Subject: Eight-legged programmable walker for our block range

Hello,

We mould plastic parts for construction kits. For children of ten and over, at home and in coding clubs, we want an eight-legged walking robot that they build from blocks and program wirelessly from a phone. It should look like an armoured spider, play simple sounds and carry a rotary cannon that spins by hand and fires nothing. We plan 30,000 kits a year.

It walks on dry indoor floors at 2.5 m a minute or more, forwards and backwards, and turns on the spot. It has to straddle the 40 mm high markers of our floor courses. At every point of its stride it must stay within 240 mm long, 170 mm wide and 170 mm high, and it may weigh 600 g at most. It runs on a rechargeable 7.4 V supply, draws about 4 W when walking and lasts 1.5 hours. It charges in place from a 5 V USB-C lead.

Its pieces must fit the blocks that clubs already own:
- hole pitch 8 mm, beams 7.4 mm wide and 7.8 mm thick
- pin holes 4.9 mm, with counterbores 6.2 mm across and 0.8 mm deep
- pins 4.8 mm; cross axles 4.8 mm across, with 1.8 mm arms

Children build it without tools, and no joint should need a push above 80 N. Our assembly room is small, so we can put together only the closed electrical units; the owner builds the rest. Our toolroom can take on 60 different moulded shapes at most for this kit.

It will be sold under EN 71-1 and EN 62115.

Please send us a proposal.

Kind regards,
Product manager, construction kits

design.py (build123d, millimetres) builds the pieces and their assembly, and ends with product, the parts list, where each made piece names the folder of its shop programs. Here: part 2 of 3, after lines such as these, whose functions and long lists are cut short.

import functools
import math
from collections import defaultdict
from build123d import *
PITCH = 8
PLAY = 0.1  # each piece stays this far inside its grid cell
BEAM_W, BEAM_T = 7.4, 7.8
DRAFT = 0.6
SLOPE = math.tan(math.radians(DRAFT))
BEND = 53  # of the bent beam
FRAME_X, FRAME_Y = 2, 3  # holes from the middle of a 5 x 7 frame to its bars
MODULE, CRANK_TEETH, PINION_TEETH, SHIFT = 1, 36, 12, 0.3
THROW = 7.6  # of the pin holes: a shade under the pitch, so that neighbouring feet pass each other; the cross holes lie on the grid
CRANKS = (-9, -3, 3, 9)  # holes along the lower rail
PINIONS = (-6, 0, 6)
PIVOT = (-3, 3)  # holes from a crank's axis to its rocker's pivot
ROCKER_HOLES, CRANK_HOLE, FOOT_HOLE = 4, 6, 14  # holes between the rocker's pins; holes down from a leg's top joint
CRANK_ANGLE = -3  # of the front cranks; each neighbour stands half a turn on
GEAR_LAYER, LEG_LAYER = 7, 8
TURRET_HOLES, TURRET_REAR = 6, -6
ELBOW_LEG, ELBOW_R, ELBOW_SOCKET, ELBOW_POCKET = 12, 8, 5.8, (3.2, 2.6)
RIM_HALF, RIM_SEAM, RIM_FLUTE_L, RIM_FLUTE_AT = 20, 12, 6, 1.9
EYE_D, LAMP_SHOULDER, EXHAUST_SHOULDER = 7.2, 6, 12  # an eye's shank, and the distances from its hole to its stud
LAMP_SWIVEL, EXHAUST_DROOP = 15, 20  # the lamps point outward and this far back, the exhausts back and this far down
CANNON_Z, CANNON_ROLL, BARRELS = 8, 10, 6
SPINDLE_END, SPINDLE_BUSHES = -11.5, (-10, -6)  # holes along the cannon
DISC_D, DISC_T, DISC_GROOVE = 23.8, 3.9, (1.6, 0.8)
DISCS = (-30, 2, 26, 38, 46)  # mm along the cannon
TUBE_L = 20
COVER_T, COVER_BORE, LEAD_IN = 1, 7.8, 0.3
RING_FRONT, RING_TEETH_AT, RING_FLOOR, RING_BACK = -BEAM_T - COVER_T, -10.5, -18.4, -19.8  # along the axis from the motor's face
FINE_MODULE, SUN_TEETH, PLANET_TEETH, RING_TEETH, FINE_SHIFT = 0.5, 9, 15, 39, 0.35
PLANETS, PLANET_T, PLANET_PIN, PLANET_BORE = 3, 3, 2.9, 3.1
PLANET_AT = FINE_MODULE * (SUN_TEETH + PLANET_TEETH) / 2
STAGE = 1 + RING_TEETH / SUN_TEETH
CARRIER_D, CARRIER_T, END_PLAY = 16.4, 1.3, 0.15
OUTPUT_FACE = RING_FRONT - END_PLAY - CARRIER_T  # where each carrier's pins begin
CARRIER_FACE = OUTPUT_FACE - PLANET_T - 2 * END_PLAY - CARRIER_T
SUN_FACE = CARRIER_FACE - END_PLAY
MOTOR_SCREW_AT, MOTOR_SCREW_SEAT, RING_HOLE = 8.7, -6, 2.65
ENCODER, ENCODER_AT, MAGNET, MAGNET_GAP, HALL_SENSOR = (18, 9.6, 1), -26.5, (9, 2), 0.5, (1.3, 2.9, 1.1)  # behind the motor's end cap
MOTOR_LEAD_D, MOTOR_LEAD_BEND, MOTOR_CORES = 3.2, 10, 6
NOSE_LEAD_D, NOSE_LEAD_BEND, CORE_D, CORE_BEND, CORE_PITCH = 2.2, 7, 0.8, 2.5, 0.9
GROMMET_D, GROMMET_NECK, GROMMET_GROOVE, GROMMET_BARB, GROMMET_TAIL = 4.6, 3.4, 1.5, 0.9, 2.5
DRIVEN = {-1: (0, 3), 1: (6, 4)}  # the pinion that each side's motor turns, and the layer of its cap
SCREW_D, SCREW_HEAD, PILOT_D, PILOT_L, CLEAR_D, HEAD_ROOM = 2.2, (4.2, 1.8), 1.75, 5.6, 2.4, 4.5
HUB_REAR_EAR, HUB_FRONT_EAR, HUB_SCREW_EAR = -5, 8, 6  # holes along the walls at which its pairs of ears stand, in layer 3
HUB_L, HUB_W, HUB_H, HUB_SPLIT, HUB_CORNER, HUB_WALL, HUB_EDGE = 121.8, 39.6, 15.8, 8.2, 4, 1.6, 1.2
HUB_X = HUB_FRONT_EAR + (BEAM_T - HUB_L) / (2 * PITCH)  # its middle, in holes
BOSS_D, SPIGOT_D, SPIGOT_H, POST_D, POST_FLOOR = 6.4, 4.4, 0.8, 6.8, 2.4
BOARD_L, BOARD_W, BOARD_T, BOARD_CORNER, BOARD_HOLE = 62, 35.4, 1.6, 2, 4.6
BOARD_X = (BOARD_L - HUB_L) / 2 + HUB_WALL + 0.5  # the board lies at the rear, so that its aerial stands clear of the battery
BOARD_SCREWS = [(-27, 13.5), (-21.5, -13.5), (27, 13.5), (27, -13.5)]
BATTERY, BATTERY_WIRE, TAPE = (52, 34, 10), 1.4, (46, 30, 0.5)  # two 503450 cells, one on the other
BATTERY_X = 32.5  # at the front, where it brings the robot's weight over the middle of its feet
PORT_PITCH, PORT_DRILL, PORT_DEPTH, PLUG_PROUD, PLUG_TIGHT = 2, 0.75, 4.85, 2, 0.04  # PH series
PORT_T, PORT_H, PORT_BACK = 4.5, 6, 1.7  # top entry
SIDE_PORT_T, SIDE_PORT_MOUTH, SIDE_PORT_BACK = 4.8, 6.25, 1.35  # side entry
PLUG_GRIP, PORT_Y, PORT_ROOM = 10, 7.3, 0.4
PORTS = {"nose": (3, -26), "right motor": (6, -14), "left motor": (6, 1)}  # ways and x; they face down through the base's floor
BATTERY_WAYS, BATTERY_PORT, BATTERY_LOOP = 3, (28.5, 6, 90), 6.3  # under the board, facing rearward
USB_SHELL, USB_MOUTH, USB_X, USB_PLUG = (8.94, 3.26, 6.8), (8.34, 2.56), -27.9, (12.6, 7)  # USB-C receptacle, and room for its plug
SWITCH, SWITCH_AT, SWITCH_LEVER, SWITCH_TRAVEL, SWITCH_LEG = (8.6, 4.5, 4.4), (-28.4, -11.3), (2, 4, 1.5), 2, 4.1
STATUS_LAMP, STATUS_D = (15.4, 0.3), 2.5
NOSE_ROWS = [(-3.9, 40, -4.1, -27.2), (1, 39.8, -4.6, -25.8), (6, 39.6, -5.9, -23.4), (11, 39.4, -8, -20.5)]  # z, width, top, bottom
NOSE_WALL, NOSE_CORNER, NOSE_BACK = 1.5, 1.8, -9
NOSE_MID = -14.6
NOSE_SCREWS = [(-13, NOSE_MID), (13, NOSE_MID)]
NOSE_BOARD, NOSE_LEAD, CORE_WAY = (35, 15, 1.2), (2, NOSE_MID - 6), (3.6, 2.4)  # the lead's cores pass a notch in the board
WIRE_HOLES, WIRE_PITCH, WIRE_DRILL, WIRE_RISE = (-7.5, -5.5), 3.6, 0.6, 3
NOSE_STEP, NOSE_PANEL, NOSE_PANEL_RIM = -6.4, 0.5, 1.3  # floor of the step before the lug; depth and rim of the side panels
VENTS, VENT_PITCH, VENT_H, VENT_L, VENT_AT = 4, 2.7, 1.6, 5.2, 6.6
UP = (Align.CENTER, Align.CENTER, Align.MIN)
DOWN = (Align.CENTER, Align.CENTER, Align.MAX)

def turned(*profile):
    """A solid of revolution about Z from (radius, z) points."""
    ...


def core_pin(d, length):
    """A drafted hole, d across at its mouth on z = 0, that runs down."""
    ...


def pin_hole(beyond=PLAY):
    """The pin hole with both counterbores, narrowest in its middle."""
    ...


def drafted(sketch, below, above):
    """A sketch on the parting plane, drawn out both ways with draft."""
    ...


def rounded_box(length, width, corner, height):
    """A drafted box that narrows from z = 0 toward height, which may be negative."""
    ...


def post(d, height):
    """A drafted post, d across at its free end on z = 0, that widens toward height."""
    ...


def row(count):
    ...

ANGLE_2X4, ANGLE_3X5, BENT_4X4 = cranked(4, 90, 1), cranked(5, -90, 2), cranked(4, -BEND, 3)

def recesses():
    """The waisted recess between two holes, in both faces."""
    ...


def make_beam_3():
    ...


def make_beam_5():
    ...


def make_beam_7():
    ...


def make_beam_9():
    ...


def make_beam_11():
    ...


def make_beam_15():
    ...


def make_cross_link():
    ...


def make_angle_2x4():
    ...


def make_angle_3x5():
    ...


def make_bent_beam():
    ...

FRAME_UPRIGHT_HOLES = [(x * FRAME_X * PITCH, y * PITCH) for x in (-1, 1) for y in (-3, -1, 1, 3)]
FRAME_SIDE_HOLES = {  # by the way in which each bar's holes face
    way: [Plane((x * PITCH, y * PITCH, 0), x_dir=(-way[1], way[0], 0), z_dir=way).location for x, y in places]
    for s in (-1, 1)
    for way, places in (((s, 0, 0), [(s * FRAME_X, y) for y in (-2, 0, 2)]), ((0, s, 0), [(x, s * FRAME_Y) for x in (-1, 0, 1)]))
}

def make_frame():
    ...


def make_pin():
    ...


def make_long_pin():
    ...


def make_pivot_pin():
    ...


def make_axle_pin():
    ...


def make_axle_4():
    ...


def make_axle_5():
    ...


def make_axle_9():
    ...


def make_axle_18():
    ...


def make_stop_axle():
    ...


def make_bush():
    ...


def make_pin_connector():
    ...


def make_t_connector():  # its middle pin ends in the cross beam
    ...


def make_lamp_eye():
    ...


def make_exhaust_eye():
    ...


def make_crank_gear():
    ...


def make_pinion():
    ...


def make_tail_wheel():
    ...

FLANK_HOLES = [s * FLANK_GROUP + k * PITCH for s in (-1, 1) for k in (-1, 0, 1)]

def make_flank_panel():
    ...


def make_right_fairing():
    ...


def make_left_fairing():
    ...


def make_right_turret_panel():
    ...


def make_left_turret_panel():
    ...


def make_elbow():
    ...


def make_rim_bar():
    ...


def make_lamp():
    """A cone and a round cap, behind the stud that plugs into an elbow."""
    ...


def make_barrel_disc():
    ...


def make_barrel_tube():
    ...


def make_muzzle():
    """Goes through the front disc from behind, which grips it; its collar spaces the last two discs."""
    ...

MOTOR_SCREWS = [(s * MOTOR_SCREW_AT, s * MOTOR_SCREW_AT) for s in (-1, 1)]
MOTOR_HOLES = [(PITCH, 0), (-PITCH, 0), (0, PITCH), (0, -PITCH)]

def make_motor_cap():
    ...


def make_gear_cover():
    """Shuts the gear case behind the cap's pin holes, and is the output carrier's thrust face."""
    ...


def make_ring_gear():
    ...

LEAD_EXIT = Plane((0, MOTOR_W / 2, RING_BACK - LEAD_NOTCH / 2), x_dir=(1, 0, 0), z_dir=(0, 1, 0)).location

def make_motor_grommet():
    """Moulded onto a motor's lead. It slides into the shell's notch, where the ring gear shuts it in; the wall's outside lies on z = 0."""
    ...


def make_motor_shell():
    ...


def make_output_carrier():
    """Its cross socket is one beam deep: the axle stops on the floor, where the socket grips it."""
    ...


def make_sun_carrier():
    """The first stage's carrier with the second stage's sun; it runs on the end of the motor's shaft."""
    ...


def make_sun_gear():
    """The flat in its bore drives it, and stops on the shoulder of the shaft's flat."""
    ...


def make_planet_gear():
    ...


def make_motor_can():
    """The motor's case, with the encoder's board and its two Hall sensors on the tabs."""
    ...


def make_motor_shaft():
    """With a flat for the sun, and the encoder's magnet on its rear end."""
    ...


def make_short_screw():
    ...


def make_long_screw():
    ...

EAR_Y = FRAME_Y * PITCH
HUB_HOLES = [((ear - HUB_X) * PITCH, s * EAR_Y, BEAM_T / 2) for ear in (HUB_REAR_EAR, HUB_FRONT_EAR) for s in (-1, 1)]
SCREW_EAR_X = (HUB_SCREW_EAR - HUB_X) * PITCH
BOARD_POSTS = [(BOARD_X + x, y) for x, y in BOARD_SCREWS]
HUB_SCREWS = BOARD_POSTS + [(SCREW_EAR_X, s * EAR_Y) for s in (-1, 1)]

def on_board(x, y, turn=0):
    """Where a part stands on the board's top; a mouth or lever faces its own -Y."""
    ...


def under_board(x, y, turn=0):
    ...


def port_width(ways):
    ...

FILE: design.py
def ears(x):
    """A pair of ears, on the base's parting plane."""
    with BuildSketch(Plane.XY.offset(BEAM_T / 2), mode=Mode.PRIVATE) as outline:
        with Locations((x, 0)):
            SlotCenterToCenter(2 * EAR_Y, BEAM_W, rotation=90)
    return outline.sketch


def base_room():
    with BuildPart() as room:
        with Locations((0, 0, HUB_SPLIT)):
            add(rounded_box(HUB_L - 2 * HUB_WALL, HUB_W - 2 * HUB_WALL, HUB_CORNER - HUB_WALL, HUB_WALL - HUB_SPLIT))
    return room.part


def hub_pilots():
    return [Pos(x, y, HUB_SPLIT + SPIGOT_H) * core_pin(PILOT_D, PILOT_L) for x, y in HUB_SCREWS]


def boss_cores():
    """Hollow the screws' bosses from the base's underside."""
    deep = HUB_SPLIT + SPIGOT_H - PILOT_L - HUB_WALL
    return [Pos(x, y, deep) * post(BOSS_D - 2 * HUB_WALL, -deep) for x, y in HUB_SCREWS]


def make_hub_base():
    shelf = HUB_SPLIT - BOARD_T
    with BuildPart() as base:
        with BuildSketch(Plane.XY.offset(BEAM_T / 2)) as outline:
            RectangleRounded(HUB_L, HUB_W, HUB_CORNER)
        for sketch in (outline.sketch, ears(SCREW_EAR_X)):
            add(drafted(sketch, BEAM_T / 2, HUB_SPLIT - BEAM_T / 2))
        for x, _, _ in HUB_HOLES[::2]:
            add(drafted(ears(x), BEAM_T / 2, BEAM_T / 2))
        add(base_room(), mode=Mode.SUBTRACT)
        with Locations(*HUB_HOLES):
            add(pin_hole(0), mode=Mode.SUBTRACT)
        with Locations(*[(x, y, shelf) for x, y in BOARD_POSTS]):
            add(post(BOSS_D, HUB_WALL - shelf))
        with Locations(*[(x, y, HUB_SPLIT + SPIGOT_H) for x, y in HUB_SCREWS]):
            Cylinder(SPIGOT_D / 2, BOARD_T + SPIGOT_H, align=DOWN)  # locates the board and the lid
        chamfer(base.edges().group_by(Axis.Z)[-1], LEAD_IN)
        add(hub_pilots() + boss_cores(), mode=Mode.SUBTRACT)
        ends = [x + s * (port_width(ways) / 2 + PORT_ROOM) for ways, x in PORTS.values() for s in (-1, 1)]
        with Locations((BOARD_X + min(ends), PORT_Y - PORT_BACK - PORT_ROOM, 0)):  # the slot for the ports
            Box(max(ends) - min(ends), PORT_T + 2 * PORT_ROOM, HUB_WALL, align=Align.MIN, mode=Mode.SUBTRACT)
        with Locations((-HUB_L / 2, 0, HUB_SPLIT + USB_SHELL[1] / 2)):
            Box(2 * HUB_WALL + 1, *USB_PLUG, mode=Mode.SUBTRACT)
    return base.part


def lid_room():
    """The inside of the lid, with the notches in its rear wall for the USB plug and the switch."""
    notches = [(0, USB_PLUG[0], (USB_SHELL[1] + USB_PLUG[1]) / 2), (SWITCH_AT[1], SWITCH_LEVER[0] + SWITCH_TRAVEL + 1, 3.5)]
    with BuildPart() as room:
        add(rounded_box(HUB_L - 2 * HUB_WALL, HUB_W - 2 * HUB_WALL, HUB_CORNER - HUB_WALL, HUB_H - HUB_SPLIT - HUB_WALL))
        for y, wide, high in notches:
            with Locations(((HUB_WALL - HUB_L) / 2, y, 0)):
                add(rounded_box(3 * HUB_WALL, wide, 0.3, high))
    return room.part


def screw_wells(screws, height):
    """Wells for the screws' heads, from a cover's outside at that height down to its posts' floors."""
    with BuildPart() as wells:
        with Locations(*[(x, y, POST_FLOOR) for x, y in screws]):
            add(post(HEAD_ROOM, height))
            Cylinder(CLEAR_D / 2, POST_FLOOR - SPIGOT_H - 0.2, align=DOWN)
    return wells.part


def spigot_seats(screws):
    with BuildPart() as seats:
        with Locations(*screws):
            Cylinder(BOARD_HOLE / 2, SPIGOT_H + 0.2, align=UP)
    return seats.part


def make_hub_lid():
    height, narrow = HUB_H - HUB_SPLIT, 2 * SLOPE * (HUB_SPLIT - BEAM_T / 2)
    with BuildPart() as lid:
        add(rounded_box(HUB_L - narrow, HUB_W - narrow, HUB_CORNER - narrow / 2, height))
        fillet(lid.faces().sort_by(Axis.Z)[-1].edges(), HUB_EDGE)
        extrude(Pos(0, 0, -BEAM_T / 2) * ears(SCREW_EAR_X), amount=POST_FLOOR + SCREW_HEAD[1], taper=DRAFT)
        add(lid_room(), mode=Mode.SUBTRACT)
        with Locations(*BOARD_POSTS):
            add(post(POST_D, height - HUB_WALL / 2))
        add(spigot_seats(HUB_SCREWS), mode=Mode.SUBTRACT)
        add(screw_wells(HUB_SCREWS, height), mode=Mode.SUBTRACT)
        with Locations((BOARD_X + STATUS_LAMP[0], STATUS_LAMP[1])):
            Cylinder(STATUS_D / 2, 2 * height, mode=Mode.SUBTRACT)
    return lid.part


def make_main_board():
    with BuildPart() as board:
        with BuildSketch():
            RectangleRounded(BOARD_L, BOARD_W, BOARD_CORNER)
            with Locations(*BOARD_SCREWS):
                Circle(BOARD_HOLE / 2, mode=Mode.SUBTRACT)
            for ways, *place in [(ways, x, PORT_Y) for ways, x in PORTS.values()] + [(BATTERY_WAYS, *BATTERY_PORT)]:
                with Locations(on_board(*place)), GridLocations(PORT_PITCH, 0, ways, 1):
                    Circle(PORT_DRILL / 2, mode=Mode.SUBTRACT)
            with Locations(on_board(*SWITCH_AT, -90)):
                with GridLocations(PORT_PITCH, 0, 3, 1):
                    Circle(0.45, mode=Mode.SUBTRACT)
                with GridLocations(2 * SWITCH_LEG, 0, 2, 1):
                    Circle(0.75, mode=Mode.SUBTRACT)
        extrude(amount=BOARD_T)
    return board.part


# Where a plug sits on a socket whose row of pins lies along X
PORT_MOUTH = Pos(0, PORT_BACK - PORT_T / 2, PORT_H)
SIDE_MOUTH = Plane((0, -SIDE_PORT_MOUTH, SIDE_PORT_T / 2), x_dir=(1, 0, 0), z_dir=(0, -1, 0)).location


def plug_nose(ways, tight=0):
    """What goes into a socket, from its mouth on z = 0 down: the housing and its polarising key."""
    with BuildPart() as nose:
        Box(port_width(ways) - 1.2 + tight, PORT_T - 1.2, PORT_DEPTH, align=DOWN)
        Box(1.4, SIDE_PORT_T / 2, PORT_DEPTH, align=(Align.CENTER, Align.MIN, Align.MAX))
    return nose.part


def socket(ways, back, wide, high, mouth):
    with BuildPart() as part:
        with Locations((0, back, 0)):
            Box(port_width(ways), wide, high, align=(Align.CENTER, Align.MAX, Align.MIN))
        add(mouth * plug_nose(ways), mode=Mode.SUBTRACT)
        with GridLocations(PORT_PITCH, 0, ways, 1):
            Cylinder(0.32, 3.4, align=DOWN)
    return part.part


def plug(ways, grip):
    """The housing stands only its flange out of the socket; a lead's plug has a grip moulded on."""
    with BuildPart() as part:
        add(plug_nose(ways, PLUG_TIGHT))
        Box(port_width(ways) - PLAY, PORT_T, PLUG_PROUD + grip, align=UP)
        if grip:
            fillet(part.faces().sort_by(Axis.Z)[-1].edges().filter_by(Axis.Y), 2)
            with Locations((0, 0, PLUG_PROUD + grip / 2)), GridLocations(0, PORT_T, 1, 2):
                Box(port_width(ways) - 2, 0.8, grip / 2, mode=Mode.SUBTRACT)  # a hollow for finger and thumb
    return part.part


def make_socket_3():
    return socket(3, PORT_BACK, PORT_T, PORT_H, PORT_MOUTH)


def make_socket_6():
    return socket(6, PORT_BACK, PORT_T, PORT_H, PORT_MOUTH)


def make_battery_socket():
    return socket(BATTERY_WAYS, SIDE_PORT_BACK, SIDE_PORT_BACK + SIDE_PORT_MOUTH, SIDE_PORT_T, SIDE_MOUTH)


def make_plug_3():
    return plug(3, PLUG_GRIP)


def make_plug_6():
    return plug(6, PLUG_GRIP)


def make_battery_plug():
    return plug(BATTERY_WAYS, 0)


def make_usb_socket():
    wide, high, long = USB_SHELL
    with BuildPart() as usb:
        with BuildSketch(Plane.XZ.offset(-long / 2)):
            with Locations((0, high / 2)):
                SlotOverall(wide, high)
        extrude(amount=long)
        with BuildSketch(Plane.XZ.offset(long / 2)):
            with Locations((0, high / 2)):
                SlotOverall(*USB_MOUTH)
                Rectangle(6.7, 0.7, mode=Mode.SUBTRACT)  # the tongue
        extrude(amount=0.6 - long, mode=Mode.SUBTRACT)
    return usb.part


def make_switch_body():
    with BuildPart() as body:
        Box(*SWITCH, align=UP)
        with Locations((0, -SWITCH[1] / 2, SWITCH[2] / 2)):
            Box(SWITCH_LEVER[0] + SWITCH_TRAVEL + 0.2, 2, SWITCH_LEVER[2] + 0.2, mode=Mode.SUBTRACT)
        with GridLocations(PORT_PITCH, 0, 3, 1):
            Box(0.6, 0.4, 3.2, align=DOWN)
        with GridLocations(2 * SWITCH_LEG, 0, 2, 1):
            Box(0.3, 1.1, 3, align=DOWN)
    return body.part


def make_switch_lever():
    with BuildPart() as lever:
        with Locations((-SWITCH_TRAVEL / 2, 0.95 - SWITCH[1] / 2, SWITCH[2] / 2)):
            Box(SWITCH_LEVER[0], SWITCH_LEVER[1] + 0.95, SWITCH_LEVER[2], align=(Align.CENTER, Align.MAX, Align.CENTER))
    return lever.part


def make_battery():
    with BuildPart() as pack:
        Box(*BATTERY, align=UP)
        fillet(pack.edges().filter_by(Axis.X), 1.5)
    return pack.part


def make_foam_tape():
    with BuildPart() as tape:
        Box(*TAPE, align=UP)
    return tape.part


# ================================================================ nose module
NOSE_SPLIT = NOSE_ROWS[0][0]
NOSE_HOLES = [(k * PITCH, 0, 0) for k in (-1, 0, 1)]


def nose_section(z, wide, top, bottom, wall=0):
    with BuildSketch(Plane.XY.offset(z), mode=Mode.PRIVATE) as section:
        with Locations((0, (top + bottom) / 2)):
            RectangleRounded(wide - 2 * wall, top - bottom - 2.2 * wall, NOSE_CORNER - 0.8 * wall)
    return section.sketch


def nose_step(wall=0):
    """The step in the shell's top before the lug, or with a wall what the room gives up for it."""
    with BuildPart() as step:
        with BuildSketch(Plane.XY.offset(BEAM_T / 2 - wall)):
            with Locations((0, NOSE_STEP - wall)):
                Rectangle(2 * (PITCH + wall) + BEAM_W, PITCH, align=(Align.CENTER, Align.MIN))
        extrude(amount=PITCH + wall, taper=-DRAFT)
    return step.part


def nose_body(wall=0):
    """The shell's outside, or with a wall its room."""
    with BuildPart() as body:
        loft([nose_section(*r, wall) for r in NOSE_ROWS])
        add(nose_step(wall), mode=Mode.SUBTRACT)
        if wall:
            split(bisect_by=Plane.XY.offset(NOSE_ROWS[-1][0] - wall), keep=Keep.BOTTOM)
    return body.part


def side_panel(side):
    """The sunk panel in one side of the shell, with its vents."""
    front, floor = NOSE_ROWS[-1][0] - NOSE_PANEL_RIM, NOSE_ROWS[-1][1] / 2 - NOSE_PANEL + PLAY
    rows = [(min(max(z, NOSE_SPLIT + NOSE_PANEL_RIM), front), top, bottom) for z, _, top, bottom in NOSE_ROWS]
    with BuildPart() as panel:
        with BuildSketch(Plane.YZ.offset(side * floor)):
            with BuildLine():
                upper = Spline(*[(top - NOSE_PANEL_RIM, z) for z, top, _ in rows])
                lower = Spline(*[(bottom + NOSE_PANEL_RIM, z) for z, _, bottom in rows])
                for end in (0, 1):
                    Line(upper @ end, lower @ end)
            make_face()
        extrude(amount=NOSE_WALL, dir=(side, 0, 0))
        with BuildSketch(Plane.YZ.offset(side * floor)):
            with Locations((NOSE_MID + 0.3, VENT_AT)), GridLocations(VENT_PITCH, 0, VENTS, 1):
                SlotOverall(VENT_L, VENT_H, rotation=90)
        extrude(amount=NOSE_WALL, dir=(-side, 0, 0))
    return panel.part


def lug_recesses():
    return [Pos(s * PITCH / 2, 0, 0) * recesses() for s in (-1, 1)]


def make_nose_shell():
    shelf = NOSE_SPLIT + NOSE_BOARD[2]
    with BuildPart() as shell:
        add(nose_body())
        with BuildSketch(Plane.XY.offset(NOSE_SPLIT)):  # the lug
            with Locations((0, BEAM_W / 2)):
                RectangleRounded(2 * PITCH + BEAM_W + 0.2, 2 * BEAM_W, BEAM_W / 2, align=(Align.CENTER, Align.MAX))
        extrude(amount=BEAM_T, taper=DRAFT)
        add(nose_body(NOSE_WALL), mode=Mode.SUBTRACT)
        with Locations(*NOSE_HOLES):
            add(pin_hole(), mode=Mode.SUBTRACT)
        add(lug_recesses(), mode=Mode.SUBTRACT)
        with Locations(*[(x, y, shelf) for x, y in NOSE_SCREWS]):
            add(post(BOSS_D - 0.4, NOSE_ROWS[-1][0] - NOSE_WALL / 2 - shelf))
            Cylinder(SPIGOT_D / 2, NOSE_BOARD[2] + SPIGOT_H, align=DOWN)
            with Locations(Location((0, 0, -NOSE_BOARD[2] - SPIGOT_H), (180, 0, 0))):
                add(core_pin(PILOT_D, 13), mode=Mode.SUBTRACT)
        add([side_panel(side) for side in (-1, 1)], mode=Mode.SUBTRACT)
    return shell.part


def make_grommet():
    """Moulded onto the nose's lead. Its flange lies on z = 0, and its barb springs out behind the wall."""
    bore, neck, rim, inside = NOSE_LEAD_D / 2, GROMMET_NECK / 2, GROMMET_D / 2, -GROMMET_GROOVE - GROMMET_BARB
    with BuildPart() as grommet:
        add(turned((bore, inside), (neck - 0.2, inside), (rim, -GROMMET_GROOVE), (neck, -GROMMET_GROOVE), (neck, 0),
                   (rim, 0), (rim, 0.8), (neck - 0.2, GROMMET_TAIL), (bore, GROMMET_TAIL)))
    return grommet.part


def cover_room():
    with BuildPart() as room:
        extrude(nose_section(0, *NOSE_ROWS[0][1:], NOSE_WALL), amount=NOSE_SPLIT - NOSE_BACK - NOSE_WALL, taper=DRAFT)
    return room.part


def make_nose_cover():  # its rim lies on z = 0 and its back points up
    height = NOSE_SPLIT - NOSE_BACK
    with BuildPart() as cover:
        extrude(nose_section(0, *NOSE_ROWS[0][1:]), amount=height, taper=DRAFT)
        add(cover_room(), mode=Mode.SUBTRACT)
        with Locations(*NOSE_SCREWS):
            add(post(POST_D, height - NOSE_WALL / 2))
        add(spigot_seats(NOSE_SCREWS), mode=Mode.SUBTRACT)
        add(screw_wells(NOSE_SCREWS, height), mode=Mode.SUBTRACT)
        with Locations((-NOSE_LEAD[0], NOSE_LEAD[1])):
            Cylinder(GROMMET_NECK / 2, 2 * height, mode=Mode.SUBTRACT)
    return cover.part


def make_sound_board():
    with BuildPart() as board:
        with BuildSketch():
            RectangleRounded(*NOSE_BOARD[:2], 1.5)
            with Locations(*[(x, y - NOSE_MID) for x, y in NOSE_SCREWS]):
                Circle(BOARD_HOLE / 2, mode=Mode.SUBTRACT)
            with Locations((NOSE_LEAD[0], -NOSE_BOARD[1] / 2)):
                RectangleRounded(CORE_WAY[0], 2 * CORE_WAY[1], 1, mode=Mode.SUBTRACT)
            with Locations(WIRE_HOLES), GridLocations(WIRE_PITCH, 0, 3, 1):
                Circle(WIRE_DRILL / 2, mode=Mode.SUBTRACT)
        extrude(amount=NOSE_BOARD[2])
    return board.part


# ================================================================ where everything lies
RIGHT, LEFT = -1, 1
SIDES = {RIGHT: "right", LEFT: "left"}
X, Y, Z = Vector(1, 0, 0), Vector(0, 1, 0), Vector(0, 0, 1)


def heading(angle):
    """A direction in the side view, counted from forward toward up."""
    return Vector(math.cos(math.radians(angle)), 0, math.sin(math.radians(angle)))


def angle_of(way):
    return math.degrees(math.atan2(way.Z, way.X))


def linkage(crank_angle):
    """Rocker pivot, top joint and crank pin of one leg, from its crank's axis."""
    pivot, crank_pin = Vector(PIVOT[0], 0, PIVOT[1]) * PITCH, heading(crank_angle) * THROW
    rocker, leg, span = ROCKER_HOLES * PITCH, CRANK_HOLE * PITCH, (crank_pin - pivot).length
    opening = math.degrees(math.acos((rocker**2 + span**2 - leg**2) / (2 * rocker * span)))
    return pivot, pivot + heading(angle_of(crank_pin - pivot) + opening) * rocker, crank_pin


def foot_height(crank_angle):
    _, top, crank_pin = linkage(crank_angle)
    return (top + (crank_pin - top) * (FOOT_HOLE / CRANK_HOLE)).Z - BEAM_W / 2


AXLE_Z = -min(foot_height(CRANK_ANGLE), foot_height(CRANK_ANGLE + 180))
PINION_ANGLE = 180 / PINION_TEETH - CRANK_ANGLE * CRANK_TEETH / PINION_TEETH


def at(x, layer, z):
    """A grid place in holes: forward from the middle pinion, leftward from the centre plane, up from the gear axles."""
    return Vector(x * PITCH, layer * PITCH, AXLE_Z + z * PITCH)


def lying(origin, x_dir=X, z_dir=-Y):
    return Plane(origin, x_dir=x_dir, z_dir=z_dir).location


def point(place, *local):
    return (place * Pos(*local)).position


# The middles of each piece's pin holes, in its own coordinates.
HOLES = {f"{colour} {n}": row(n) for colour in ("Beam", "Orange beam", "Light beam") for n in (3, 5, 7, 9, 11, 15)}
HOLES |= {name: [(0, 0, 0)] for name in ("Pin connector", "T connector", "Lamp eye", "Exhaust eye", "Rim bar", "Right fairing", "Left fairing")}
HOLES |= {f"{hand} turret panel": row(TURRET_HOLES) for hand in ("Right", "Left")}
HOLES |= {
    "Cross link": row(1),
    "Angle beam 2x4": ANGLE_2X4,
    "Angle beam 3x5": ANGLE_3X5,
    "Bent beam": BENT_4X4,
    "Frame": FRAME_UPRIGHT_HOLES + [tuple(hole.position) for bar in FRAME_SIDE_HOLES.values() for hole in bar],
    "Crank gear": [(THROW, 0)],
    "Flank panel": [(x, 0) for x in FLANK_HOLES],
    "Motor cap": [(x, y, -BEAM_T / 2) for x, y in MOTOR_HOLES],
    "Hub base": HUB_HOLES,
    "Nose shell": NOSE_HOLES,
}
PLACES, BODY, JOINS, JOINTS, LOOPS, COUPLES, DRIVES, CABLES = defaultdict(list), {}, [], [], [], [], [], []
LOOSE_PINS, PIN_CELLS, PIN_AXIS, HOLE_OWNERS = [], {}, {}, []


def put(piece, place, body="chassis"):
    """Lists one more copy of a piece and gives its name."""
    PLACES[piece].append(place)
    copy = f"{piece}-{len(PLACES[piece])}"
    BODY[copy] = body
    HOLE_OWNERS.extend((tuple(point(place, *hole)), copy) for hole in HOLES.get(piece, ()))
    return copy


def put_pin(piece, first, way):
    """A pin with its short end in the hole at first and its other end along way."""
    copy = put(piece, lying(first + way * PITCH / 2, Z if way.Z == 0 else X, way))
    PIN_CELLS[copy] = [tuple(first + way * k * PITCH) for k in range(3 if piece == "Long pin" else 2)]
    PIN_AXIS[copy] = way
    LOOSE_PINS.append(copy)
    return copy


def hinge(name, on, origin, axis=Y):
    JOINTS.append({"name": name, "type": "hinge", "on": on, "moves": name, "at": list(origin), "axis": list(axis)})


def couple(follows, drive, ratio, follower, driver, **more):
    COUPLES.append({"follows": follows, "drive": drive, "ratio": ratio, "between": [follower, driver], **more})


class Build:
    """A sub-assembly. What is added goes onto the pins that it shares with what is there.

    Those pins go in first, but for a long pin through the new piece: no beam passes a collar, so that pin follows it."""

    def __init__(self, name, *first, travel=70):
        self.name, self.travel, self.copies, self.steps = name, travel, [], []
        if first:
            self.add(*first)

    def add(self, *new, way=None, press=(), snap=(), **how):
        if isinstance(new[0], Build):
            self.steps.append({"group": new[0].name, "steps": new[0].steps})
            names, copies = ["@" + new[0].name], new[0].copies
        else:
            names = copies = list(new)
        pins_way, before, after = self.shared_pins(copies)
        way = pins_way or way
        JOINS.extend([copies[0], other, kind] for kind, others in (("press", press), ("snap", snap)) for other in others)
        self.fit(before)
        self.steps.append({"put": names, **(how or ({"from": list(way), "travel": self.travel} if way else {}))})
        self.copies += copies
        self.fit(after)
        return new[0]

    def fit(self, pins_by_way):
        for way, pins in pins_by_way.items():
            self.steps.append({"put": pins, "from": list(way), "travel": self.travel})
            self.copies += pins

    def shared_pins(self, copies):
        """Joins the copies to their pins. Gives the way from which they come, and the pins to fit before and after them."""
        theirs, ours = ([(hole, owner) for hole, owner in HOLE_OWNERS if owner in some] for some in (copies, self.copies))
        way, before, after = None, defaultdict(list), defaultdict(list)
        for name, cells in PIN_CELLS.items():
            coming, there = (
                [(k, owner) for k, cell in enumerate(cells) for hole, owner in holes if math.dist(cell, hole) < 2 * PLAY] for holes in (theirs, ours)
            )
            if coming and there:
                way = PIN_AXIS[name] * (1 if coming[0][0] > there[0][0] else -1)
                kinds = ("snap", "press", "snap") if len(cells) == 3 else ("snap", "snap")  # a long pin's ends shut its middle beam in
                JOINS.extend(join for k, owner in coming + there if (join := [name, owner, kinds[k]]) not in JOINS)
                if name in LOOSE_PINS:
                    LOOSE_PINS.remove(name)
                    BODY[name] = BODY[there[0][1]]
                    (after if there[0][0] == 2 else before)[tuple(PIN_AXIS[name] * (-1 if there[0][0] else 1))].append(name)
        return way, before, after


BRACE = -math.degrees(math.atan2(3, 4))  # the diagonal closes a 3, 4, 5 triangle between the top rail and the rockers' rail
INNER_WALL = [
    ("Beam 15", (-10, 4, 0), 0), ("Light beam 7", (2, 3, 0), 90), ("Beam 15", (-10, 4, 2), 0), ("Beam 15", (-10, 4, 3), 0),
    ("Beam 5", (-2, 4, 6), 0), ("Cross link", (0, 3, 6), 180), ("Beam 9", (-10, 3, 0), 90), ("Beam 3", (-2, 3, 0), 90),
    ("Beam 7", (-4, 3, 6), BRACE), ("Beam 15", (-10, 2, 6), 0),
    ("Orange beam 11", (-11, 5, 0), 0), ("Orange beam 7", (0, 5, 2), 0), ("Beam 5", (5, 4, 2), 0), ("Orange beam 11", (-11, 5, 3), 0),
]
OUTER_WALL = [("Beam 15", (-4, 6, 0), 0), ("Beam 7", (-11, 6, 0), 0), ("Beam 11", (-12, 6, 3), 0), ("Beam 5", (-1, 6, 3), 0), ("Angle beam 2x4", (4, 6, 3), 0)]
TURRET_STAYS = [("Beam 3", (-6, 3, 6), 90), ("Beam 7", (-10, 4, 6), 0)]  # they go on once the turret's frame is in
# What backs the two front orange rails: the lower one is shorter on the left, where the motor stands in its layer
RAIL_BACKS = {RIGHT: [("Beam 5", (6, 4, 0), 0), ("Beam 5", (5, 4, 3), 0)], LEFT: [("Beam 3", (8, 4, 0), 0), ("Beam 5", (5, 4, 3), 0)]}
INNER_RAIL = ("Orange beam 5", (5, 3, 0), 0)  # inside the front of the right lower rail
FLOOR_TIES = (-8, 4)  # cross beams that join the two lower rails
# The pins: height, the layers that each passes (short end first), and the holes along x.
WALL_PINS = [
    (0, (5, 4, 3), (-10, -2, 2)), (0, (6, 5, 4), (-7, -5, -4, 10)), (0, (5, 6), (-11,)), (0, (3, 4), FLOOR_TIES),
    (2, (5, 4, 3), (2,)), (2, (3, 4), (-10, -2)), (2, (4, 5), (0, 5, 6)),
    (3, (5, 4, 3), (-10, HUB_REAR_EAR, 0, 2, 4, HUB_FRONT_EAR)), (3, (6, 5, 4), (-9, -3, -1, 3, 5, 7)), (3, (5, 6), (-11,)),
    (6, (4, 3, 2), (-10, -6)), (6, (5, 4, 3), (2,)), (6, (2, 3), (4,)), (6, (4, 3), (-4, 0)), (6, (4, 5), (-9, -7, -3, -2)),
    (8, (3, 2), (-10,)), (8, (3, 2, 1), (-6,)), (9, (1, 2), (-10, -7)),
]
MOTOR_SIDE_PINS = {RIGHT: [(0, (5, 4, 3), (-1, 1, 7, 8)), (0, (5, 6), (5,))], LEFT: [(0, (6, 5, 4), (1, 5, 7, 8))]}
TIE = (-1, 6)  # the axle across the top rails
# Legs in the order of building: piece, first hole down from the top joint, layers out from the inner one; then the holes that have pins.
FRONT_LEG = ([("Beam 9", 0, 0), ("Beam 11", 2, 1), ("Beam 5", 10, 0)], (2, 8, 10, 12))
MIDDLE_LEG = ([("Beam 15", 0, 0), ("Beam 5", 2, 1), ("Beam 5", 7, 1)], (2, 5, 7, 11))
REAR_LEG = ([("Beam 15", 0, 0), ("Beam 5", 3, 1), ("Bent beam", 8, 1)], (3, 7, 8, 11))
LEGS = (REAR_LEG, MIDDLE_LEG, FRONT_LEG, FRONT_LEG)


def crank_angle(number):
    return CRANK_ANGLE + 180 * ((len(CRANKS) - 1 - number) % 2)


def motor_place(side):
    """Its lead leaves toward the other motor."""
    x, layer = DRIVEN[side]
    return lying(at(x, side * (layer + 0.5), 0) - Y * side * PLAY, -Z, Y * side)


def build_motor(side, output_body):
    """The gear motor of one side, stacked on its cap so that each planet goes onto a pin in plain view; gives it with its output, can and shaft."""
    hand, place, output_turn = SIDES[side], motor_place(side), -side * PINION_ANGLE
    carrier_body, rotor_body, back = f"{hand} sun carrier", f"{hand} rotor", Y * -side
    ring, can = put("Ring gear", place), put("Motor can", place * Pos(0, 0, RING_BACK))
    shaft, sun = (put(piece, place * Location((0, 0, z), output_turn * STAGE**2), rotor_body) for piece, z in (("Motor shaft", RING_BACK), ("Sun gear", SUN_FACE)))
    carrier = put("Sun carrier", place * Rot(0, 0, output_turn * STAGE), carrier_body)
    output = put("Output carrier", place * Rot(0, 0, output_turn), output_body)
    hinge(carrier_body, "chassis", point(place, 0, 0, CARRIER_FACE))
    hinge(rotor_body, "chassis", point(place, 0, 0, RING_BACK))
    rear = Build(f"{hand} motor's rear", can, shaft)
    rear.add(sun, way=-back, press=[shaft])
    rear.add(put("Motor grommet", place * LEAD_EXIT), way=X * -side)  # on its lead, which is soldered to the encoder's board now
    rear.add(put("Motor shell", place), way=back)
    motor = Build(f"{hand} motor", put("Motor cap", place))
    motor.add(put("Gear cover", place), way=back)
    stages = ((2, output, output_body, OUTPUT_FACE, output_turn, carrier, carrier_body),
              (1, carrier, carrier_body, CARRIER_FACE, output_turn * STAGE, sun, rotor_body))
    for stage, holder, holder_body, face, turn, its_sun, sun_body in stages:
        planets = []
        for k in range(PLANETS):
            body, round_by = f"{hand} planet {stage}{'abc'[k]}", turn + k * 360 / PLANETS
            seat = place * Rot(0, 0, round_by) * Location((PLANET_AT, 0, face - END_PLAY), -round_by * RING_TEETH / PLANET_TEETH)
            planets.append(put("Planet gear", seat, body))
            hinge(body, holder_body, point(seat, 0, 0, -PLANET_T / 2))
            couple(body, holder_body, -RING_TEETH / PLANET_TEETH, planets[-1], ring, planet=True)
        couple(sun_body, holder_body, STAGE, its_sun, planets[0], planet=True)
        motor.add(holder, way=back)
        motor.add(*planets, way=back)
    motor.add(ring, way=back)
    motor.add(rear, way=back)
    motor.add(*[put("Long screw", place * Pos(x, y, MOTOR_SCREW_SEAT)) for x, y in MOTOR_SCREWS], way=-back)
    return motor, output, can, shaft


TIE_PINS = defaultdict(list)


def put_beam(side, piece, first, angle):
    x, layer, z = first
    return put(piece, lying(at(x, side * layer, z), heading(angle)))

def build_side(side):
    """A side wall with its motor and its row of gears."""
    hand, out, (motor_x, motor_layer) = SIDES[side], Y * side, DRIVEN[side]
    for z, layers, holes in WALL_PINS + MOTOR_SIDE_PINS[side]:
        for x in holes:
            put_pin("Long pin" if len(layers) == 3 else "Pin", at(x, side * layers[0], z), out * (layers[1] - layers[0]))
    wall = Build(f"{hand} side")
    for member in INNER_WALL:
        wall.add(put_beam(side, *member))
    for level, (piece, first, angle) in zip(("lower", "upper"), RAIL_BACKS[side]):
        rail = Build(f"{hand} {level} front rail", put_beam(side, piece, first, angle))
        rail.add(put_beam(side, "Orange beam 11", (0, 5, first[2]), 0))
        wall.add(rail)
    for member in OUTER_WALL:
        wall.add(put_beam(side, *member))
    for x in FLOOR_TIES:
        TIE_PINS[x].append(wall.add(put("Pin connector", lying(at(x, side * 3, 0), X, -Z))))

    row_of_gears = sorted([(x, f"{hand} crank {k + 1}", "Crank gear", crank_angle(k)) for k, x in enumerate(CRANKS)]
                          + [(x, f"{hand} pinion {k + 1}", "Pinion", PINION_ANGLE) for k, x in enumerate(PINIONS)])
    driven = [x for x, *_ in row_of_gears].index(motor_x)
    motor, output, can, shaft = build_motor(side, row_of_gears[driven][1])
    wall.add(motor)
    gears = []
    for x, body, piece, angle in row_of_gears:
        hinge(body, "chassis", at(x, side * GEAR_LAYER, 0))
        if x == motor_x:
            place = lying(at(x, side * (motor_layer - 0.5), 0), heading(angle), out)
            shaft_of_gear = wall.add(put(f"Axle {GEAR_LAYER - motor_layer + 1}", place, body), way=out, press=[output])
        else:
            shaft_of_gear = wall.add(put("Stop axle", lying(at(x, side * 3.5, 0), heading(angle), out), body), way=-out)
        gears.append(wall.add(put(piece, lying(at(x, side * GEAR_LAYER, 0), heading(angle), -out), body), way=out, press=[shaft_of_gear]))
    if side == RIGHT:
        wall.add(put_beam(side, *INNER_RAIL))

    lead = driven + 1  # the crank ahead of the driven pinion; every other gear follows its neighbour
    teeth = {"Crank gear": CRANK_TEETH, "Pinion": PINION_TEETH}
    for k, (_, body, piece, _) in enumerate(row_of_gears):
        if k != lead:
            n = k + (1 if k < lead else -1)
            couple(body, row_of_gears[n][1], -teeth[row_of_gears[n][2]] / teeth[piece], gears[k], gears[n])
    # 0.7 mN m running and 3.6 stalled at 6 V, through 85.3 : 1 at 57 % efficiency; by the encoder, the controller holds the cranks to 70 rpm at most
    DRIVES.append({"joint": row_of_gears[lead][1], "by": [can, shaft], "rated": 0.034, "peak": 0.17, "speed": 420})
    return wall


def add_leg(robot, side, number):
    """A rocker and a leg, snapped onto the frame and the crank."""
    hand, out, (members, pinned) = SIDES[side], Y * side, LEGS[number]
    rocker_body, leg_body, crank_body = (f"{hand} {name} {number + 1}" for name in ("rocker", "leg", "crank"))
    pivot, top, crank_pin = (at(CRANKS[number], side * GEAR_LAYER, 0) + p for p in linkage(crank_angle(number)))
    down = (crank_pin - top).normalized()
    _, top_pin, _ = [put_pin("Pivot pin", first, out) for first in (pivot - out * PITCH, top, crank_pin)]
    robot.add(put("Beam 5", lying(pivot, (top - pivot).normalized()), rocker_body))

    def hole(k, layer):
        return top + down * k * PITCH + out * (LEG_LAYER - GEAR_LAYER + layer) * PITCH

    for k in pinned:
        put_pin("Pin", hole(k, 0), out)
    leg = Build(leg_body)
    for piece, k, layer in members:
        last = leg.add(put(piece, lying(hole(k, layer), down), leg_body))
    if members[-1][0] == "Bent beam":
        tip, wheel_body = point(PLACES["Bent beam"][-1], *BENT_4X4[-1]), f"{hand} tail wheel"
        spindle = leg.add(put("Axle pin", lying(tip - out * PITCH / 2, heading(angle_of(down) - BEND), -out), leg_body), way=-out, press=[last])
        leg.add(put("Tail wheel", lying(tip - out * PITCH), wheel_body), way=-out, snap=[spindle])
        hinge(wheel_body, leg_body, tip - out * PITCH)
    robot.add(leg)
    JOINS.remove([top_pin, leg.copies[0], "snap"])
    hinge(rocker_body, "chassis", pivot - out * PITCH / 2)
    hinge(leg_body, crank_body, crank_pin + out * PITCH / 2)
    LOOPS.append({"between": [leg_body, rocker_body], "at": list(top + out * PITCH / 2), "axis": list(Y)})


HUB = Pos(at(HUB_X, 0, 1.5) + Z * PLAY)
LID = HUB * Pos(0, 0, HUB_SPLIT)
BOARD_TOP = LID * Pos(BOARD_X, 0, 0)
BATTERY_SEAT = HUB * Pos(BATTERY_X, 0, HUB_WALL)
BATTERY_MOUTH = BOARD_TOP * under_board(*BATTERY_PORT) * SIDE_MOUTH
NOSE = lying(at(10, 0, 3), Y, X)
NOSE_GROMMET = NOSE * Pos(*NOSE_LEAD, NOSE_BACK) * Rot(0, 180, 0)
SOCKETS = {}


def port_place(port):
    return BOARD_TOP * under_board(PORTS[port][1], PORT_Y)


def build_controller():
    """A flat case that is also the chassis' floor; its ears carry the connectors that pin it to both walls."""
    board = Build("main board", put("Main board", BOARD_TOP * Pos(0, 0, -BOARD_T)))
    SOCKETS.update({port: put(f"Socket {ways}", port_place(port)) for port, (ways, _) in PORTS.items()})
    SOCKETS["battery"] = put("Battery socket", BOARD_TOP * under_board(*BATTERY_PORT))
    usb, switch = put("USB socket", BOARD_TOP * on_board(USB_X, 0, -90)), BOARD_TOP * on_board(*SWITCH_AT, -90)
    switch_body = put("Switch body", switch)
    board.add(usb, way=Z)
    board.add(switch_body, put("Switch lever", switch, "power switch"), way=Z)
    board.add(*SOCKETS.values(), way=-Z)
    board.add(put("Battery plug", BATTERY_MOUTH), press=[SOCKETS["battery"]], path=[list(-X * PITCH), list(-Z * PITCH)])
    JOINS.extend([part, board.copies[0], "solder"] for part in (*SOCKETS.values(), usb, switch_body))
    JOINTS.append({"name": "power switch", "type": "slide", "on": "chassis", "moves": "power switch",
                   "at": list(point(switch, 0, -SWITCH[1] / 2, SWITCH[2] / 2)), "axis": list(-Y), "range": [0, SWITCH_TRAVEL]})

    base, tape, battery = put("Hub base", HUB), put("Foam tape", BATTERY_SEAT), put("Battery", BATTERY_SEAT * Pos(0, 0, TAPE[2]))
    JOINS.extend([tape, other, "glue"] for other in (base, battery))
    hub = Build("controller", base)
    for part in (tape, battery, board, put("Hub lid", LID)):
        hub.add(part, way=Z)
    hub.add(*[put("Short screw", LID * Pos(x, y, POST_FLOOR)) for x, y in HUB_SCREWS], way=Z)
    for side in SIDES:
        hub.add(put("Pin connector", lying(at(HUB_REAR_EAR, side * FRAME_Y, 3), X, -Z)), way=Z, snap=[base])
    return hub, base


def build_core():
    """The controller, and on it the open front bay with its cross beam, tubular rim and nose module."""
    bay, base = build_controller()
    corners = [bay.add(put("T connector", Pos(at(HUB_FRONT_EAR, side * FRAME_Y, 3))), way=Z, snap=[base]) for side in SIDES]
    frame = put("Frame", Pos(at(HUB_FRONT_EAR - FRAME_X, 0, 4)))
    top = Build("bay frame", frame)
    for side in SIDES:
        top.add(put("Pin connector", lying(at(HUB_FRONT_EAR - 2 * FRAME_X, side * FRAME_Y, 3), X, Z)), way=-Z, snap=[frame])
        put_pin("Pin", at(9, side, 3), X)
    bay.add(top, way=Z, snap=corners)
    bay.add(put("Beam 7", lying(at(9, -FRAME_Y, 3), Y, X)), way=X, snap=corners)

    cover = NOSE * Pos(0, 0, NOSE_SPLIT) * Rot(0, 180, 0)
    back = Build("nose cover with lead", put("Nose cover", cover))  # the lead's cores reach the board while it lies outside
    back.add(put("Grommet", NOSE_GROMMET), way=-X, snap=back.copies[:1])
    nose = Build("nose module", put("Nose shell", NOSE))
    nose.add(put("Sound board", NOSE * Pos(0, NOSE_MID, NOSE_SPLIT)), way=-X)
    nose.add(back, way=-X)
    nose.add(*[put("Short screw", cover * Pos(x, y, POST_FLOOR)) for x, y in NOSE_SCREWS], way=-X)
    bay.add(nose)

    put_pin("Pin", at(8, 0, 4), X)
    bar = put("Rim bar", lying(at(9, 0, 4), Z, Y))
    rim = Build("rim", bar)
    for side in SIDES:
        corner = at(9, 0, 4) + Y * side * (RIM_HALF + ELBOW_LEG)
        rim.add(put("Elbow", lying(corner, -X if side == LEFT else Y, Z)), way=Y * side, press=[bar], snap=[bar])
    bay.add(rim)
    return bay


def build_cannon():
    """Six barrels in five discs on a long axle; gives it with that axle. The discs go onto it one at a time."""
    axis = lying(at(0, 0, CANNON_Z), Y, X) * Rot(0, 0, CANNON_ROLL)

    def round_it(piece, x, body="barrel {}"):
        return [put(piece, axis * Rot(0, 0, k * 360 / BARRELS) * Pos(PITCH, 0, x), body.format(k + 1)) for k in range(BARRELS)]

    spindle = put("Axle 18", axis * Pos(0, 0, SPINDLE_END * PITCH), "cannon")
    discs = [put("Barrel disc", axis * Pos(0, 0, x), "cannon") for x in DISCS]
    rods = round_it("Black axle 9", DISCS[0] - PITCH / 4)
    cannon = Build("barrels", spindle, travel=100)
    cannon.add(discs[0], way=X, press=[spindle])
    shoulder = DISCS[0] + PITCH / 4 + PITCH  # each barrel stands on the rear disc by its first sleeve, which ends here
    for k, (rod, sleeve) in enumerate(zip(rods, round_it("Barrel sleeve", shoulder - PITCH / 2)), 1):
        barrel = Build(f"barrel {k}", rod)
        barrel.add(sleeve, way=-X, press=[rod])
        cannon.add(barrel, way=X)
    bays = (("Barrel tube", shoulder + TUBE_L / 2), ("Barrel tube", (DISCS[1] + DISCS[2]) / 2), ("Barrel sleeve", (DISCS[2] + DISCS[3]) / 2))
    for (piece, x), disc in zip(bays, discs[1:]):
        tubes = round_it(piece, x)
        cannon.add(*tubes, way=X)
        JOINS.extend([tube, rod, "press"] for tube, rod in zip(tubes, rods))
        cannon.add(disc, way=X, press=[spindle])
    muzzles, front = round_it("Muzzle", DISCS[-1] - DISC_T / 2, "cannon"), Build("muzzles", discs[-1])
    front.add(*muzzles, way=-X)
    JOINS.extend([muzzle, discs[-1], "press"] for muzzle in muzzles)
    cannon.add(front, way=X, press=[spindle])
    hinge("cannon", "chassis", at(-5, 0, CANNON_Z), X)  # an ornament without a motor; it is balanced, and a hand can spin it
    for k in range(BARRELS):  # each barrel is loose in its discs, which keep it endwise
        hinge(f"barrel {k + 1}", "cannon", point(axis * Rot(0, 0, k * 360 / BARRELS), PITCH, 0, 0), X)
    return cannon, spindle, axis


def add_turret(robot):
    """The beams that carry the turret's panels, the stays under its frame, and the cannon that turns in it."""
    for side in SIDES:
        robot.add(put("Angle beam 3x5", lying(at(-10, side, 9))), path=[[0, -side * PITCH, 0], [0, 0, 40]])
        for member in TURRET_STAYS:
            robot.add(put_beam(side, *member))
    cannon, spindle, axis = build_cannon()
    bushes = [put("Bush", axis * Pos(0, 0, x * PITCH), "cannon") for x in SPINDLE_BUSHES]
    robot.add(*bushes, way=Z)
    robot.add(cannon, way=X)
    JOINS.extend([bush, spindle, "press"] for bush in bushes)


def add_armour(robot, side):
    hand, out = SIDES[side].title(), Y * side
    robot.add(put(f"{hand} fairing", Pos(at(4, side * 3, 6))), path=[list(out * PITCH), list(Z * 60)])
    robot.add(put(f"{hand} fairing", Pos(at(2, side * 5, 6))))

    panel = put(f"{hand} turret panel", Pos(at(-10, side * 2, 9)))
    hood = Build(f"{SIDES[side]} hood", panel)
    hood.add(put(f"{hand} fairing", Pos(at(-3, side * 2, 9))), way=X, snap=[panel])
    robot.add(hood)

    put_pin("Blue pin", at(-10, side * 3, 7), out)
    back, down = heading(180 + EXHAUST_DROOP), heading(270 + EXHAUST_DROOP)
    eye_copy = put("Exhaust eye", lying(at(-10, side * 4, 7), out.cross(back), back))
    exhaust = Build(f"{SIDES[side]} exhaust", eye_copy)
    corner = at(-10, side * 4, 7) + back * (EXHAUST_SHOULDER + ELBOW_LEG)
    exhaust.add(put("Black elbow", lying(corner, -back if side == LEFT else down, out)), way=back, press=[eye_copy], snap=[eye_copy])
    robot.add(exhaust)

    flank = Build(f"{SIDES[side]} flank", put("Flank panel", Location(at(-5, side * 5, 6), 0 if side == RIGHT else 180)))
    eye_copy = flank.add(put("Lamp eye", Pos(at(-3, side * 4, 6))))
    robot.add(flank)
    beam_way = out * math.cos(math.radians(LAMP_SWIVEL)) - X * math.sin(math.radians(LAMP_SWIVEL))
    corner = at(-3, side * 4, 6) + Z * (LAMP_SHOULDER + ELBOW_LEG)
    first, second = (beam_way, -Z) if side == RIGHT else (-Z, beam_way)
    elbow = robot.add(put("Elbow", lying(corner, first, first.cross(second))), way=Z, press=[eye_copy], snap=[eye_copy])
    robot.add(put("Lamp", lying(corner + beam_way * ELBOW_LEG, first.cross(second), -beam_way)), way=beam_way, press=[elbow], snap=[elbow])


def build_robot():
    right, left = build_side(RIGHT), build_side(LEFT)
    robot = Build("robot", right, travel=150)
    robot.add(build_core())
    robot.add(put("Frame", lying(at(-8, 0, CANNON_Z), Y, Z)))
    robot.add(left)
    for x, pins in TIE_PINS.items():
        robot.add(put("Beam 7", lying(at(x, -3, -1), Y, Z)), way=-Z, snap=pins)
    robot.add(put("Axle 9", lying(at(TIE[0], -4.5, TIE[1]), X, Y)), way=-Y, press=["Cross link-1", "Cross link-2"])
    add_turret(robot)
    for side in SIDES:
        add_armour(robot, side)
        for number in range(len(CRANKS)):
            add_leg(robot, side, number)
    for port, (ways, _) in PORTS.items():
        robot.add(put(f"Plug {ways}", port_place(port) * PORT_MOUTH), way=-Z, press=[SOCKETS[port]])
    return robot


def lead(d, *way_points):
    CABLES.append({"d": d, "finish": "black rubber", "through": [["chassis", list(p), list(Vector(way).normalized())] for p, way in way_points]})


def bends(start, radius, *ways):
    """Way points of a lead that leaves start along the first way and makes a quarter turn into each further one."""
    points = [(start, ways[0])]
    for before, after in zip(ways, ways[1:]):
        points.append((points[-1][0] + (before + after) * radius, after))
    return points


def plug_end(port):
    return point(port_place(port) * PORT_MOUTH, 0, 0, PLUG_PROUD + PLUG_GRIP)


LEAD_RUN = {"left motor": -15, "right motor": -20, "nose": -15}  # the leads run rearward under the motors, so far below the gear axles


def lay_motor_lead(side):
    """Six cores, which part in the grommet and run along the can's flat to the encoder's board."""
    port, place, out = f"{SIDES[side]} motor", motor_place(side), X * -side
    inside, tail, end = point(place * LEAD_EXIT, 0, 0, -0.5), point(place * LEAD_EXIT, 0, 0, GROMMET_TAIL), plug_end(port)
    riser = bends(Vector(end.X + MOTOR_LEAD_BEND, end.Y, AXLE_Z + LEAD_RUN[port]), MOTOR_LEAD_BEND, -X, Z)
    lead(MOTOR_LEAD_D, (inside, out), *bends(tail, MOTOR_LEAD_BEND, out, -Z, -X), *riser, (end, Z))
    back = Y * -side
    for k in range(MOTOR_CORES):
        across = (k - (MOTOR_CORES - 1) / 2) * CORE_PITCH
        pad = point(place, across, ENCODER[1] / 2, RING_BACK + ENCODER_AT - ENCODER[2] / 2)
        last_bend = bends(pad + out * (inside - pad).dot(out) - (out + back) * CORE_BEND, CORE_BEND, back, -out)
        lead(CORE_D, *bends(inside, CORE_BEND, -out, back), (last_bend[0][0] - back * PITCH, back), *last_bend, (pad, -out))


def lay_nose_lead():
    """Three cores, which pass the board's notch and loop back into its holes, with length to spare for soldering."""
    inside, end = point(NOSE_GROMMET, 0, 0, -GROMMET_GROOVE - GROMMET_BARB), plug_end("nose")
    down = bends(point(NOSE_GROMMET, 0, 0, GROMMET_TAIL), NOSE_LEAD_BEND, -X, -Z)
    along = bends(Vector(down[-1][0].X, inside.Y, AXLE_Z + LEAD_RUN["nose"] + NOSE_LEAD_BEND), NOSE_LEAD_BEND, -Z, -X)
    lead(NOSE_LEAD_D, (inside, -X), *down, *along, (Vector(end.X + 2 * NOSE_LEAD_BEND, inside.Y, along[-1][0].Z), -X), (end, Z))
    for k in (-1, 0, 1):
        hole = point(NOSE, WIRE_HOLES[0] - k * WIRE_PITCH, NOSE_MID + WIRE_HOLES[1], NOSE_SPLIT + NOSE_BOARD[2])
        notch = Vector(hole.X, inside.Y + k * CORE_PITCH, inside.Z)
        loop = bends(notch + X * WIRE_RISE, (notch - hole).length / 2, X, (hole - notch).normalized(), -X)
        lead(CORE_D, (inside, X), (notch, X), *loop, (hole, -X))


def lay_leads():
    for side in SIDES:
        lay_motor_lead(side)
    lay_nose_lead()
    for pole in (-1, 0, 1):  # the battery's plus, minus and thermistor loop under the board
        end = point(BATTERY_MOUTH, pole * PORT_PITCH, 0, PLUG_PROUD)
        radius = BATTERY_LOOP + end.Y - BATTERY_MOUTH.position.Y
        cells = Vector(point(BATTERY_SEAT, -BATTERY[0] / 2, 0, 0).X, end.Y - 2 * radius, end.Z)
        lead(BATTERY_WIRE, (cells, -X), *bends(end - Y * 2 * radius, radius, -X, Y, X))


def copies(name, shape):
    return [place * shape for place in PLACES[name]]


def moulded(folder, colour, material="ABS"):
    return {"folder": folder, "material": material, "finish": f"{colour} plastic"}


def bought(name, material, finish, grams):
    return {"bought": name, "material": material, "finish": finish, "grams": grams}


if __name__ == "__main__":
    robot = build_robot()
    lay_leads()
    beam_5, beam_7, beam_11, short_pin, axle_9 = make_beam_5(), make_beam_7(), make_beam_11(), make_pin(), make_axle_9()
    elbow_shape, bush_shape = make_elbow(), make_bush()
    assembly = Compound(children=[
        *copies("Beam 3", make_beam_3()),  # Beam 3
        *copies("Beam 5", beam_5),  # Beam 5
        *copies("Beam 7", beam_7),  # Beam 7
        *copies("Beam 9", make_beam_9()),  # Beam 9
        *copies("Beam 11", beam_11),  # Beam 11
        *copies("Beam 15", make_beam_15()),  # Beam 15
        *copies("Orange beam 5", beam_5),  # Orange beam 5
        *copies("Orange beam 7", beam_7),  # Orange beam 7
        *copies("Orange beam 11", beam_11),  # Orange beam 11
        *copies("Light beam 7", beam_7),  # Light beam 7
        *copies("Cross link", make_cross_link()),  # Cross link
        *copies("Angle beam 2x4", make_angle_2x4()),  # Angle beam 2x4
        *copies("Angle beam 3x5", make_angle_3x5()),  # Angle beam 3x5
        *copies("Bent beam", make_bent_beam()),  # Bent beam
        *copies("Frame", make_frame()),  # Frame
        *copies("Pin", short_pin),  # Pin
        *copies("Blue pin", short_pin),  # Blue pin
        *copies("Long pin", make_long_pin()),  # Long pin
        *copies("Pivot pin", make_pivot_pin()),  # Pivot pin
        *copies("Axle pin", make_axle_pin()),  # Axle pin
        *copies("Pin connector", make_pin_connector()),  # Pin connector
        *copies("T connector", make_t_connector()),  # T connector
        *copies("Axle 4", make_axle_4()),  # Axle 4
        *copies("Axle 5", make_axle_5()),  # Axle 5
        *copies("Axle 9", axle_9),  # Axle 9
        *copies("Black axle 9", axle_9),  # Black axle 9
        *copies("Axle 18", make_axle_18()),  # Axle 18
        *copies("Stop axle", make_stop_axle()),  # Stop axle
        *copies("Bush", bush_shape),  # Bush
        *copies("Crank gear", make_crank_gear()),  # Crank gear
        *copies("Pinion", make_pinion()),  # Pinion
        *copies("Tail wheel", make_tail_wheel()),  # Tail wheel
        *copies("Flank panel", make_flank_panel()),  # Flank panel
        *copies("Right fairing", make_right_fairing()),  # Right fairing
        *copies("Left fairing", make_left_fairing()),  # Left fairing
        *copies("Right turret panel", make_right_turret_panel()),  # Right turret panel
        *copies("Left turret panel", make_left_turret_panel()),  # Left turret panel
        *copies("Rim bar", make_rim_bar()),  # Rim bar
        *copies("Elbow", elbow_shape),  # Elbow
        *copies("Black elbow", elbow_shape),  # Black elbow
        *copies("Lamp eye", make_lamp_eye()),  # Lamp eye
        *copies("Exhaust eye", make_exhaust_eye()),  # Exhaust eye
        *copies("Lamp", make_lamp()),  # Lamp
        *copies("Barrel disc", make_barrel_disc()),  # Barrel disc
        *copies("Barrel tube", make_barrel_tube()),  # Barrel tube
        *copies("Barrel sleeve", bush_shape),  # Barrel sleeve
        *copies("Muzzle", make_muzzle()),  # Muzzle
        *copies("Motor cap", make_motor_cap()),  # Motor cap
        *copies("Gear cover", make_gear_cover()),  # Gear cover
        *copies("Ring gear", make_ring_gear()),  # Ring gear
        *copies("Motor shell", make_motor_shell()),  # Motor shell
        *copies("Output carrier", make_output_carrier()),  # Output carrier
        *copies("Sun carrier", make_sun_carrier()),  # Sun carrier
        *copies("Sun gear", make_sun_gear()),  # Sun gear
        *copies("Planet gear", make_planet_gear()),  # Planet gear
        *copies("Motor can", make_motor_can()),  # Motor can
        *copies("Motor shaft", make_motor_shaft()),  # Motor shaft
        *copies("Motor grommet", make_motor_grommet()),  # Motor grommet
        *copies("Grommet", make_grommet()),  # Grommet
        *copies("Long screw", make_long_screw()),  # Long screw
        *copies("Short screw", make_short_screw()),  # Short screw
        *copies("Hub base", make_hub_base()),  # Hub base
        *copies("Hub lid", make_hub_lid()),  # Hub lid
        *copies("Main board", make_main_board()),  # Main board
        *copies("Socket 3", make_socket_3()),  # Socket 3
        *copies("Socket 6", make_socket_6()),  # Socket 6
        *copies("Battery socket", make_battery_socket()),  # Battery socket
        *copies("Plug 3", make_plug_3()),  # Plug 3
        *copies("Plug 6", make_plug_6()),  # Plug 6
        *copies("Battery plug", make_battery_plug()),  # Battery plug
        *copies("USB socket", make_usb_socket()),  # USB socket
        *copies("Switch body", make_switch_body()),  # Switch body
        *copies("Switch lever", make_switch_lever()),  # Switch lever
        *copies("Battery", make_battery()),  # Battery
        *copies("Foam tape", make_foam_tape()),  # Foam tape
        *copies("Nose shell", make_nose_shell()),  # Nose shell
        *copies("Nose cover", make_nose_cover()),  # Nose cover
        *copies("Sound board", make_sound_board()),  # Sound board
    ])

    DARK, MID, LIGHT, ORANGE, BLACK, BLUE, TAN, POM = "#4a4e52", "#8b9094", "#c9ced8", "#d9793a", "#141416", "#2f4f96", "#dcc9a4", "acetal (POM)"
    MOTOR = "small brushed DC motor 130, 6 V, 12500 rpm, flatted shaft, with two-channel Hall encoder"
    PACK = "lithium polymer pack 2S of 503450 cells, 7.4 V, 1 Ah, 1 A steady, with balancing protection board and thermistor"
    SLIDE_SWITCH = "slide switch SPDT, 8.6 x 4.4, 2 mm travel, lever 4, right angle"
    right_drive, left_drive = (drive["joint"] for drive in DRIVES)
    product = {
        "name": "Programmable eight-legged building block robot",
        "yearly": 30000,
        "pieces": {
            **{f"Beam {n}": moulded(f"beam_{n}", DARK) for n in (3, 5, 7, 9, 11, 15)},
            **{f"Orange beam {n}": moulded(f"beam_{n}", ORANGE) for n in (5, 7, 11)},
            "Light beam 7": moulded("beam_7", LIGHT),
            "Cross link": moulded("cross_link", DARK),
            "Angle beam 2x4": moulded("angle_2x4", DARK),
            "Angle beam 3x5": moulded("angle_3x5", DARK),
            "Bent beam": moulded("bent_beam", DARK),
            "Frame": moulded("frame", MID),
            "Pin": moulded("pin", BLACK, POM),
            "Blue pin": moulded("pin", BLUE, POM),
            "Long pin": moulded("long_pin", BLUE, POM),
            "Pivot pin": moulded("pivot_pin", TAN, POM) | {"flexible": True},  # only its slit ends spring, as on every pin
            "Axle pin": moulded("axle_pin", BLUE, POM),
            "Pin connector": moulded("pin_connector", BLACK, POM),
            "T connector": moulded("t_connector", BLUE, POM),
            "Axle 4": moulded("axle_4", LIGHT, POM),
            "Axle 5": moulded("axle_5", LIGHT, POM),
            "Axle 9": moulded("axle_9", LIGHT, POM),
            "Black axle 9": moulded("axle_9", BLACK, POM),
            "Axle 18": moulded("axle_18", LIGHT, POM),
            "Stop axle": moulded("stop_axle", MID, POM),
            "Bush": moulded("bush", MID, POM),
            "Crank gear": moulded("crank_gear", BLACK, POM),
            "Pinion": moulded("pinion", BLACK, "PA6"),
            "Tail wheel": moulded("tail_wheel", LIGHT),
            "Flank panel": moulded("flank_panel", LIGHT),
            "Right fairing": moulded("right_fairing", LIGHT),
            "Left fairing": moulded("left_fairing", LIGHT),
            "Right turret panel": moulded("right_turret_panel", LIGHT),
            "Left turret panel": moulded("left_turret_panel", LIGHT),
            "Rim bar": moulded("rim_bar", MID),
            "Elbow": moulded("elbow", LIGHT, POM),
            "Black elbow": moulded("elbow", BLACK, POM),
            "Lamp eye": moulded("lamp_eye", DARK),
            "Exhaust eye": moulded("exhaust_eye", BLACK),
            "Lamp": moulded("lamp", "#e2561c", "PC"),
            "Barrel disc": moulded("barrel_disc", BLACK, POM),
            "Barrel tube": moulded("barrel_tube", "#2a2b2f"),
            "Barrel sleeve": moulded("bush", MID, POM),
            "Muzzle": moulded("muzzle", DARK),
            "Motor cap": moulded("motor_cap", DARK, "PA6"),
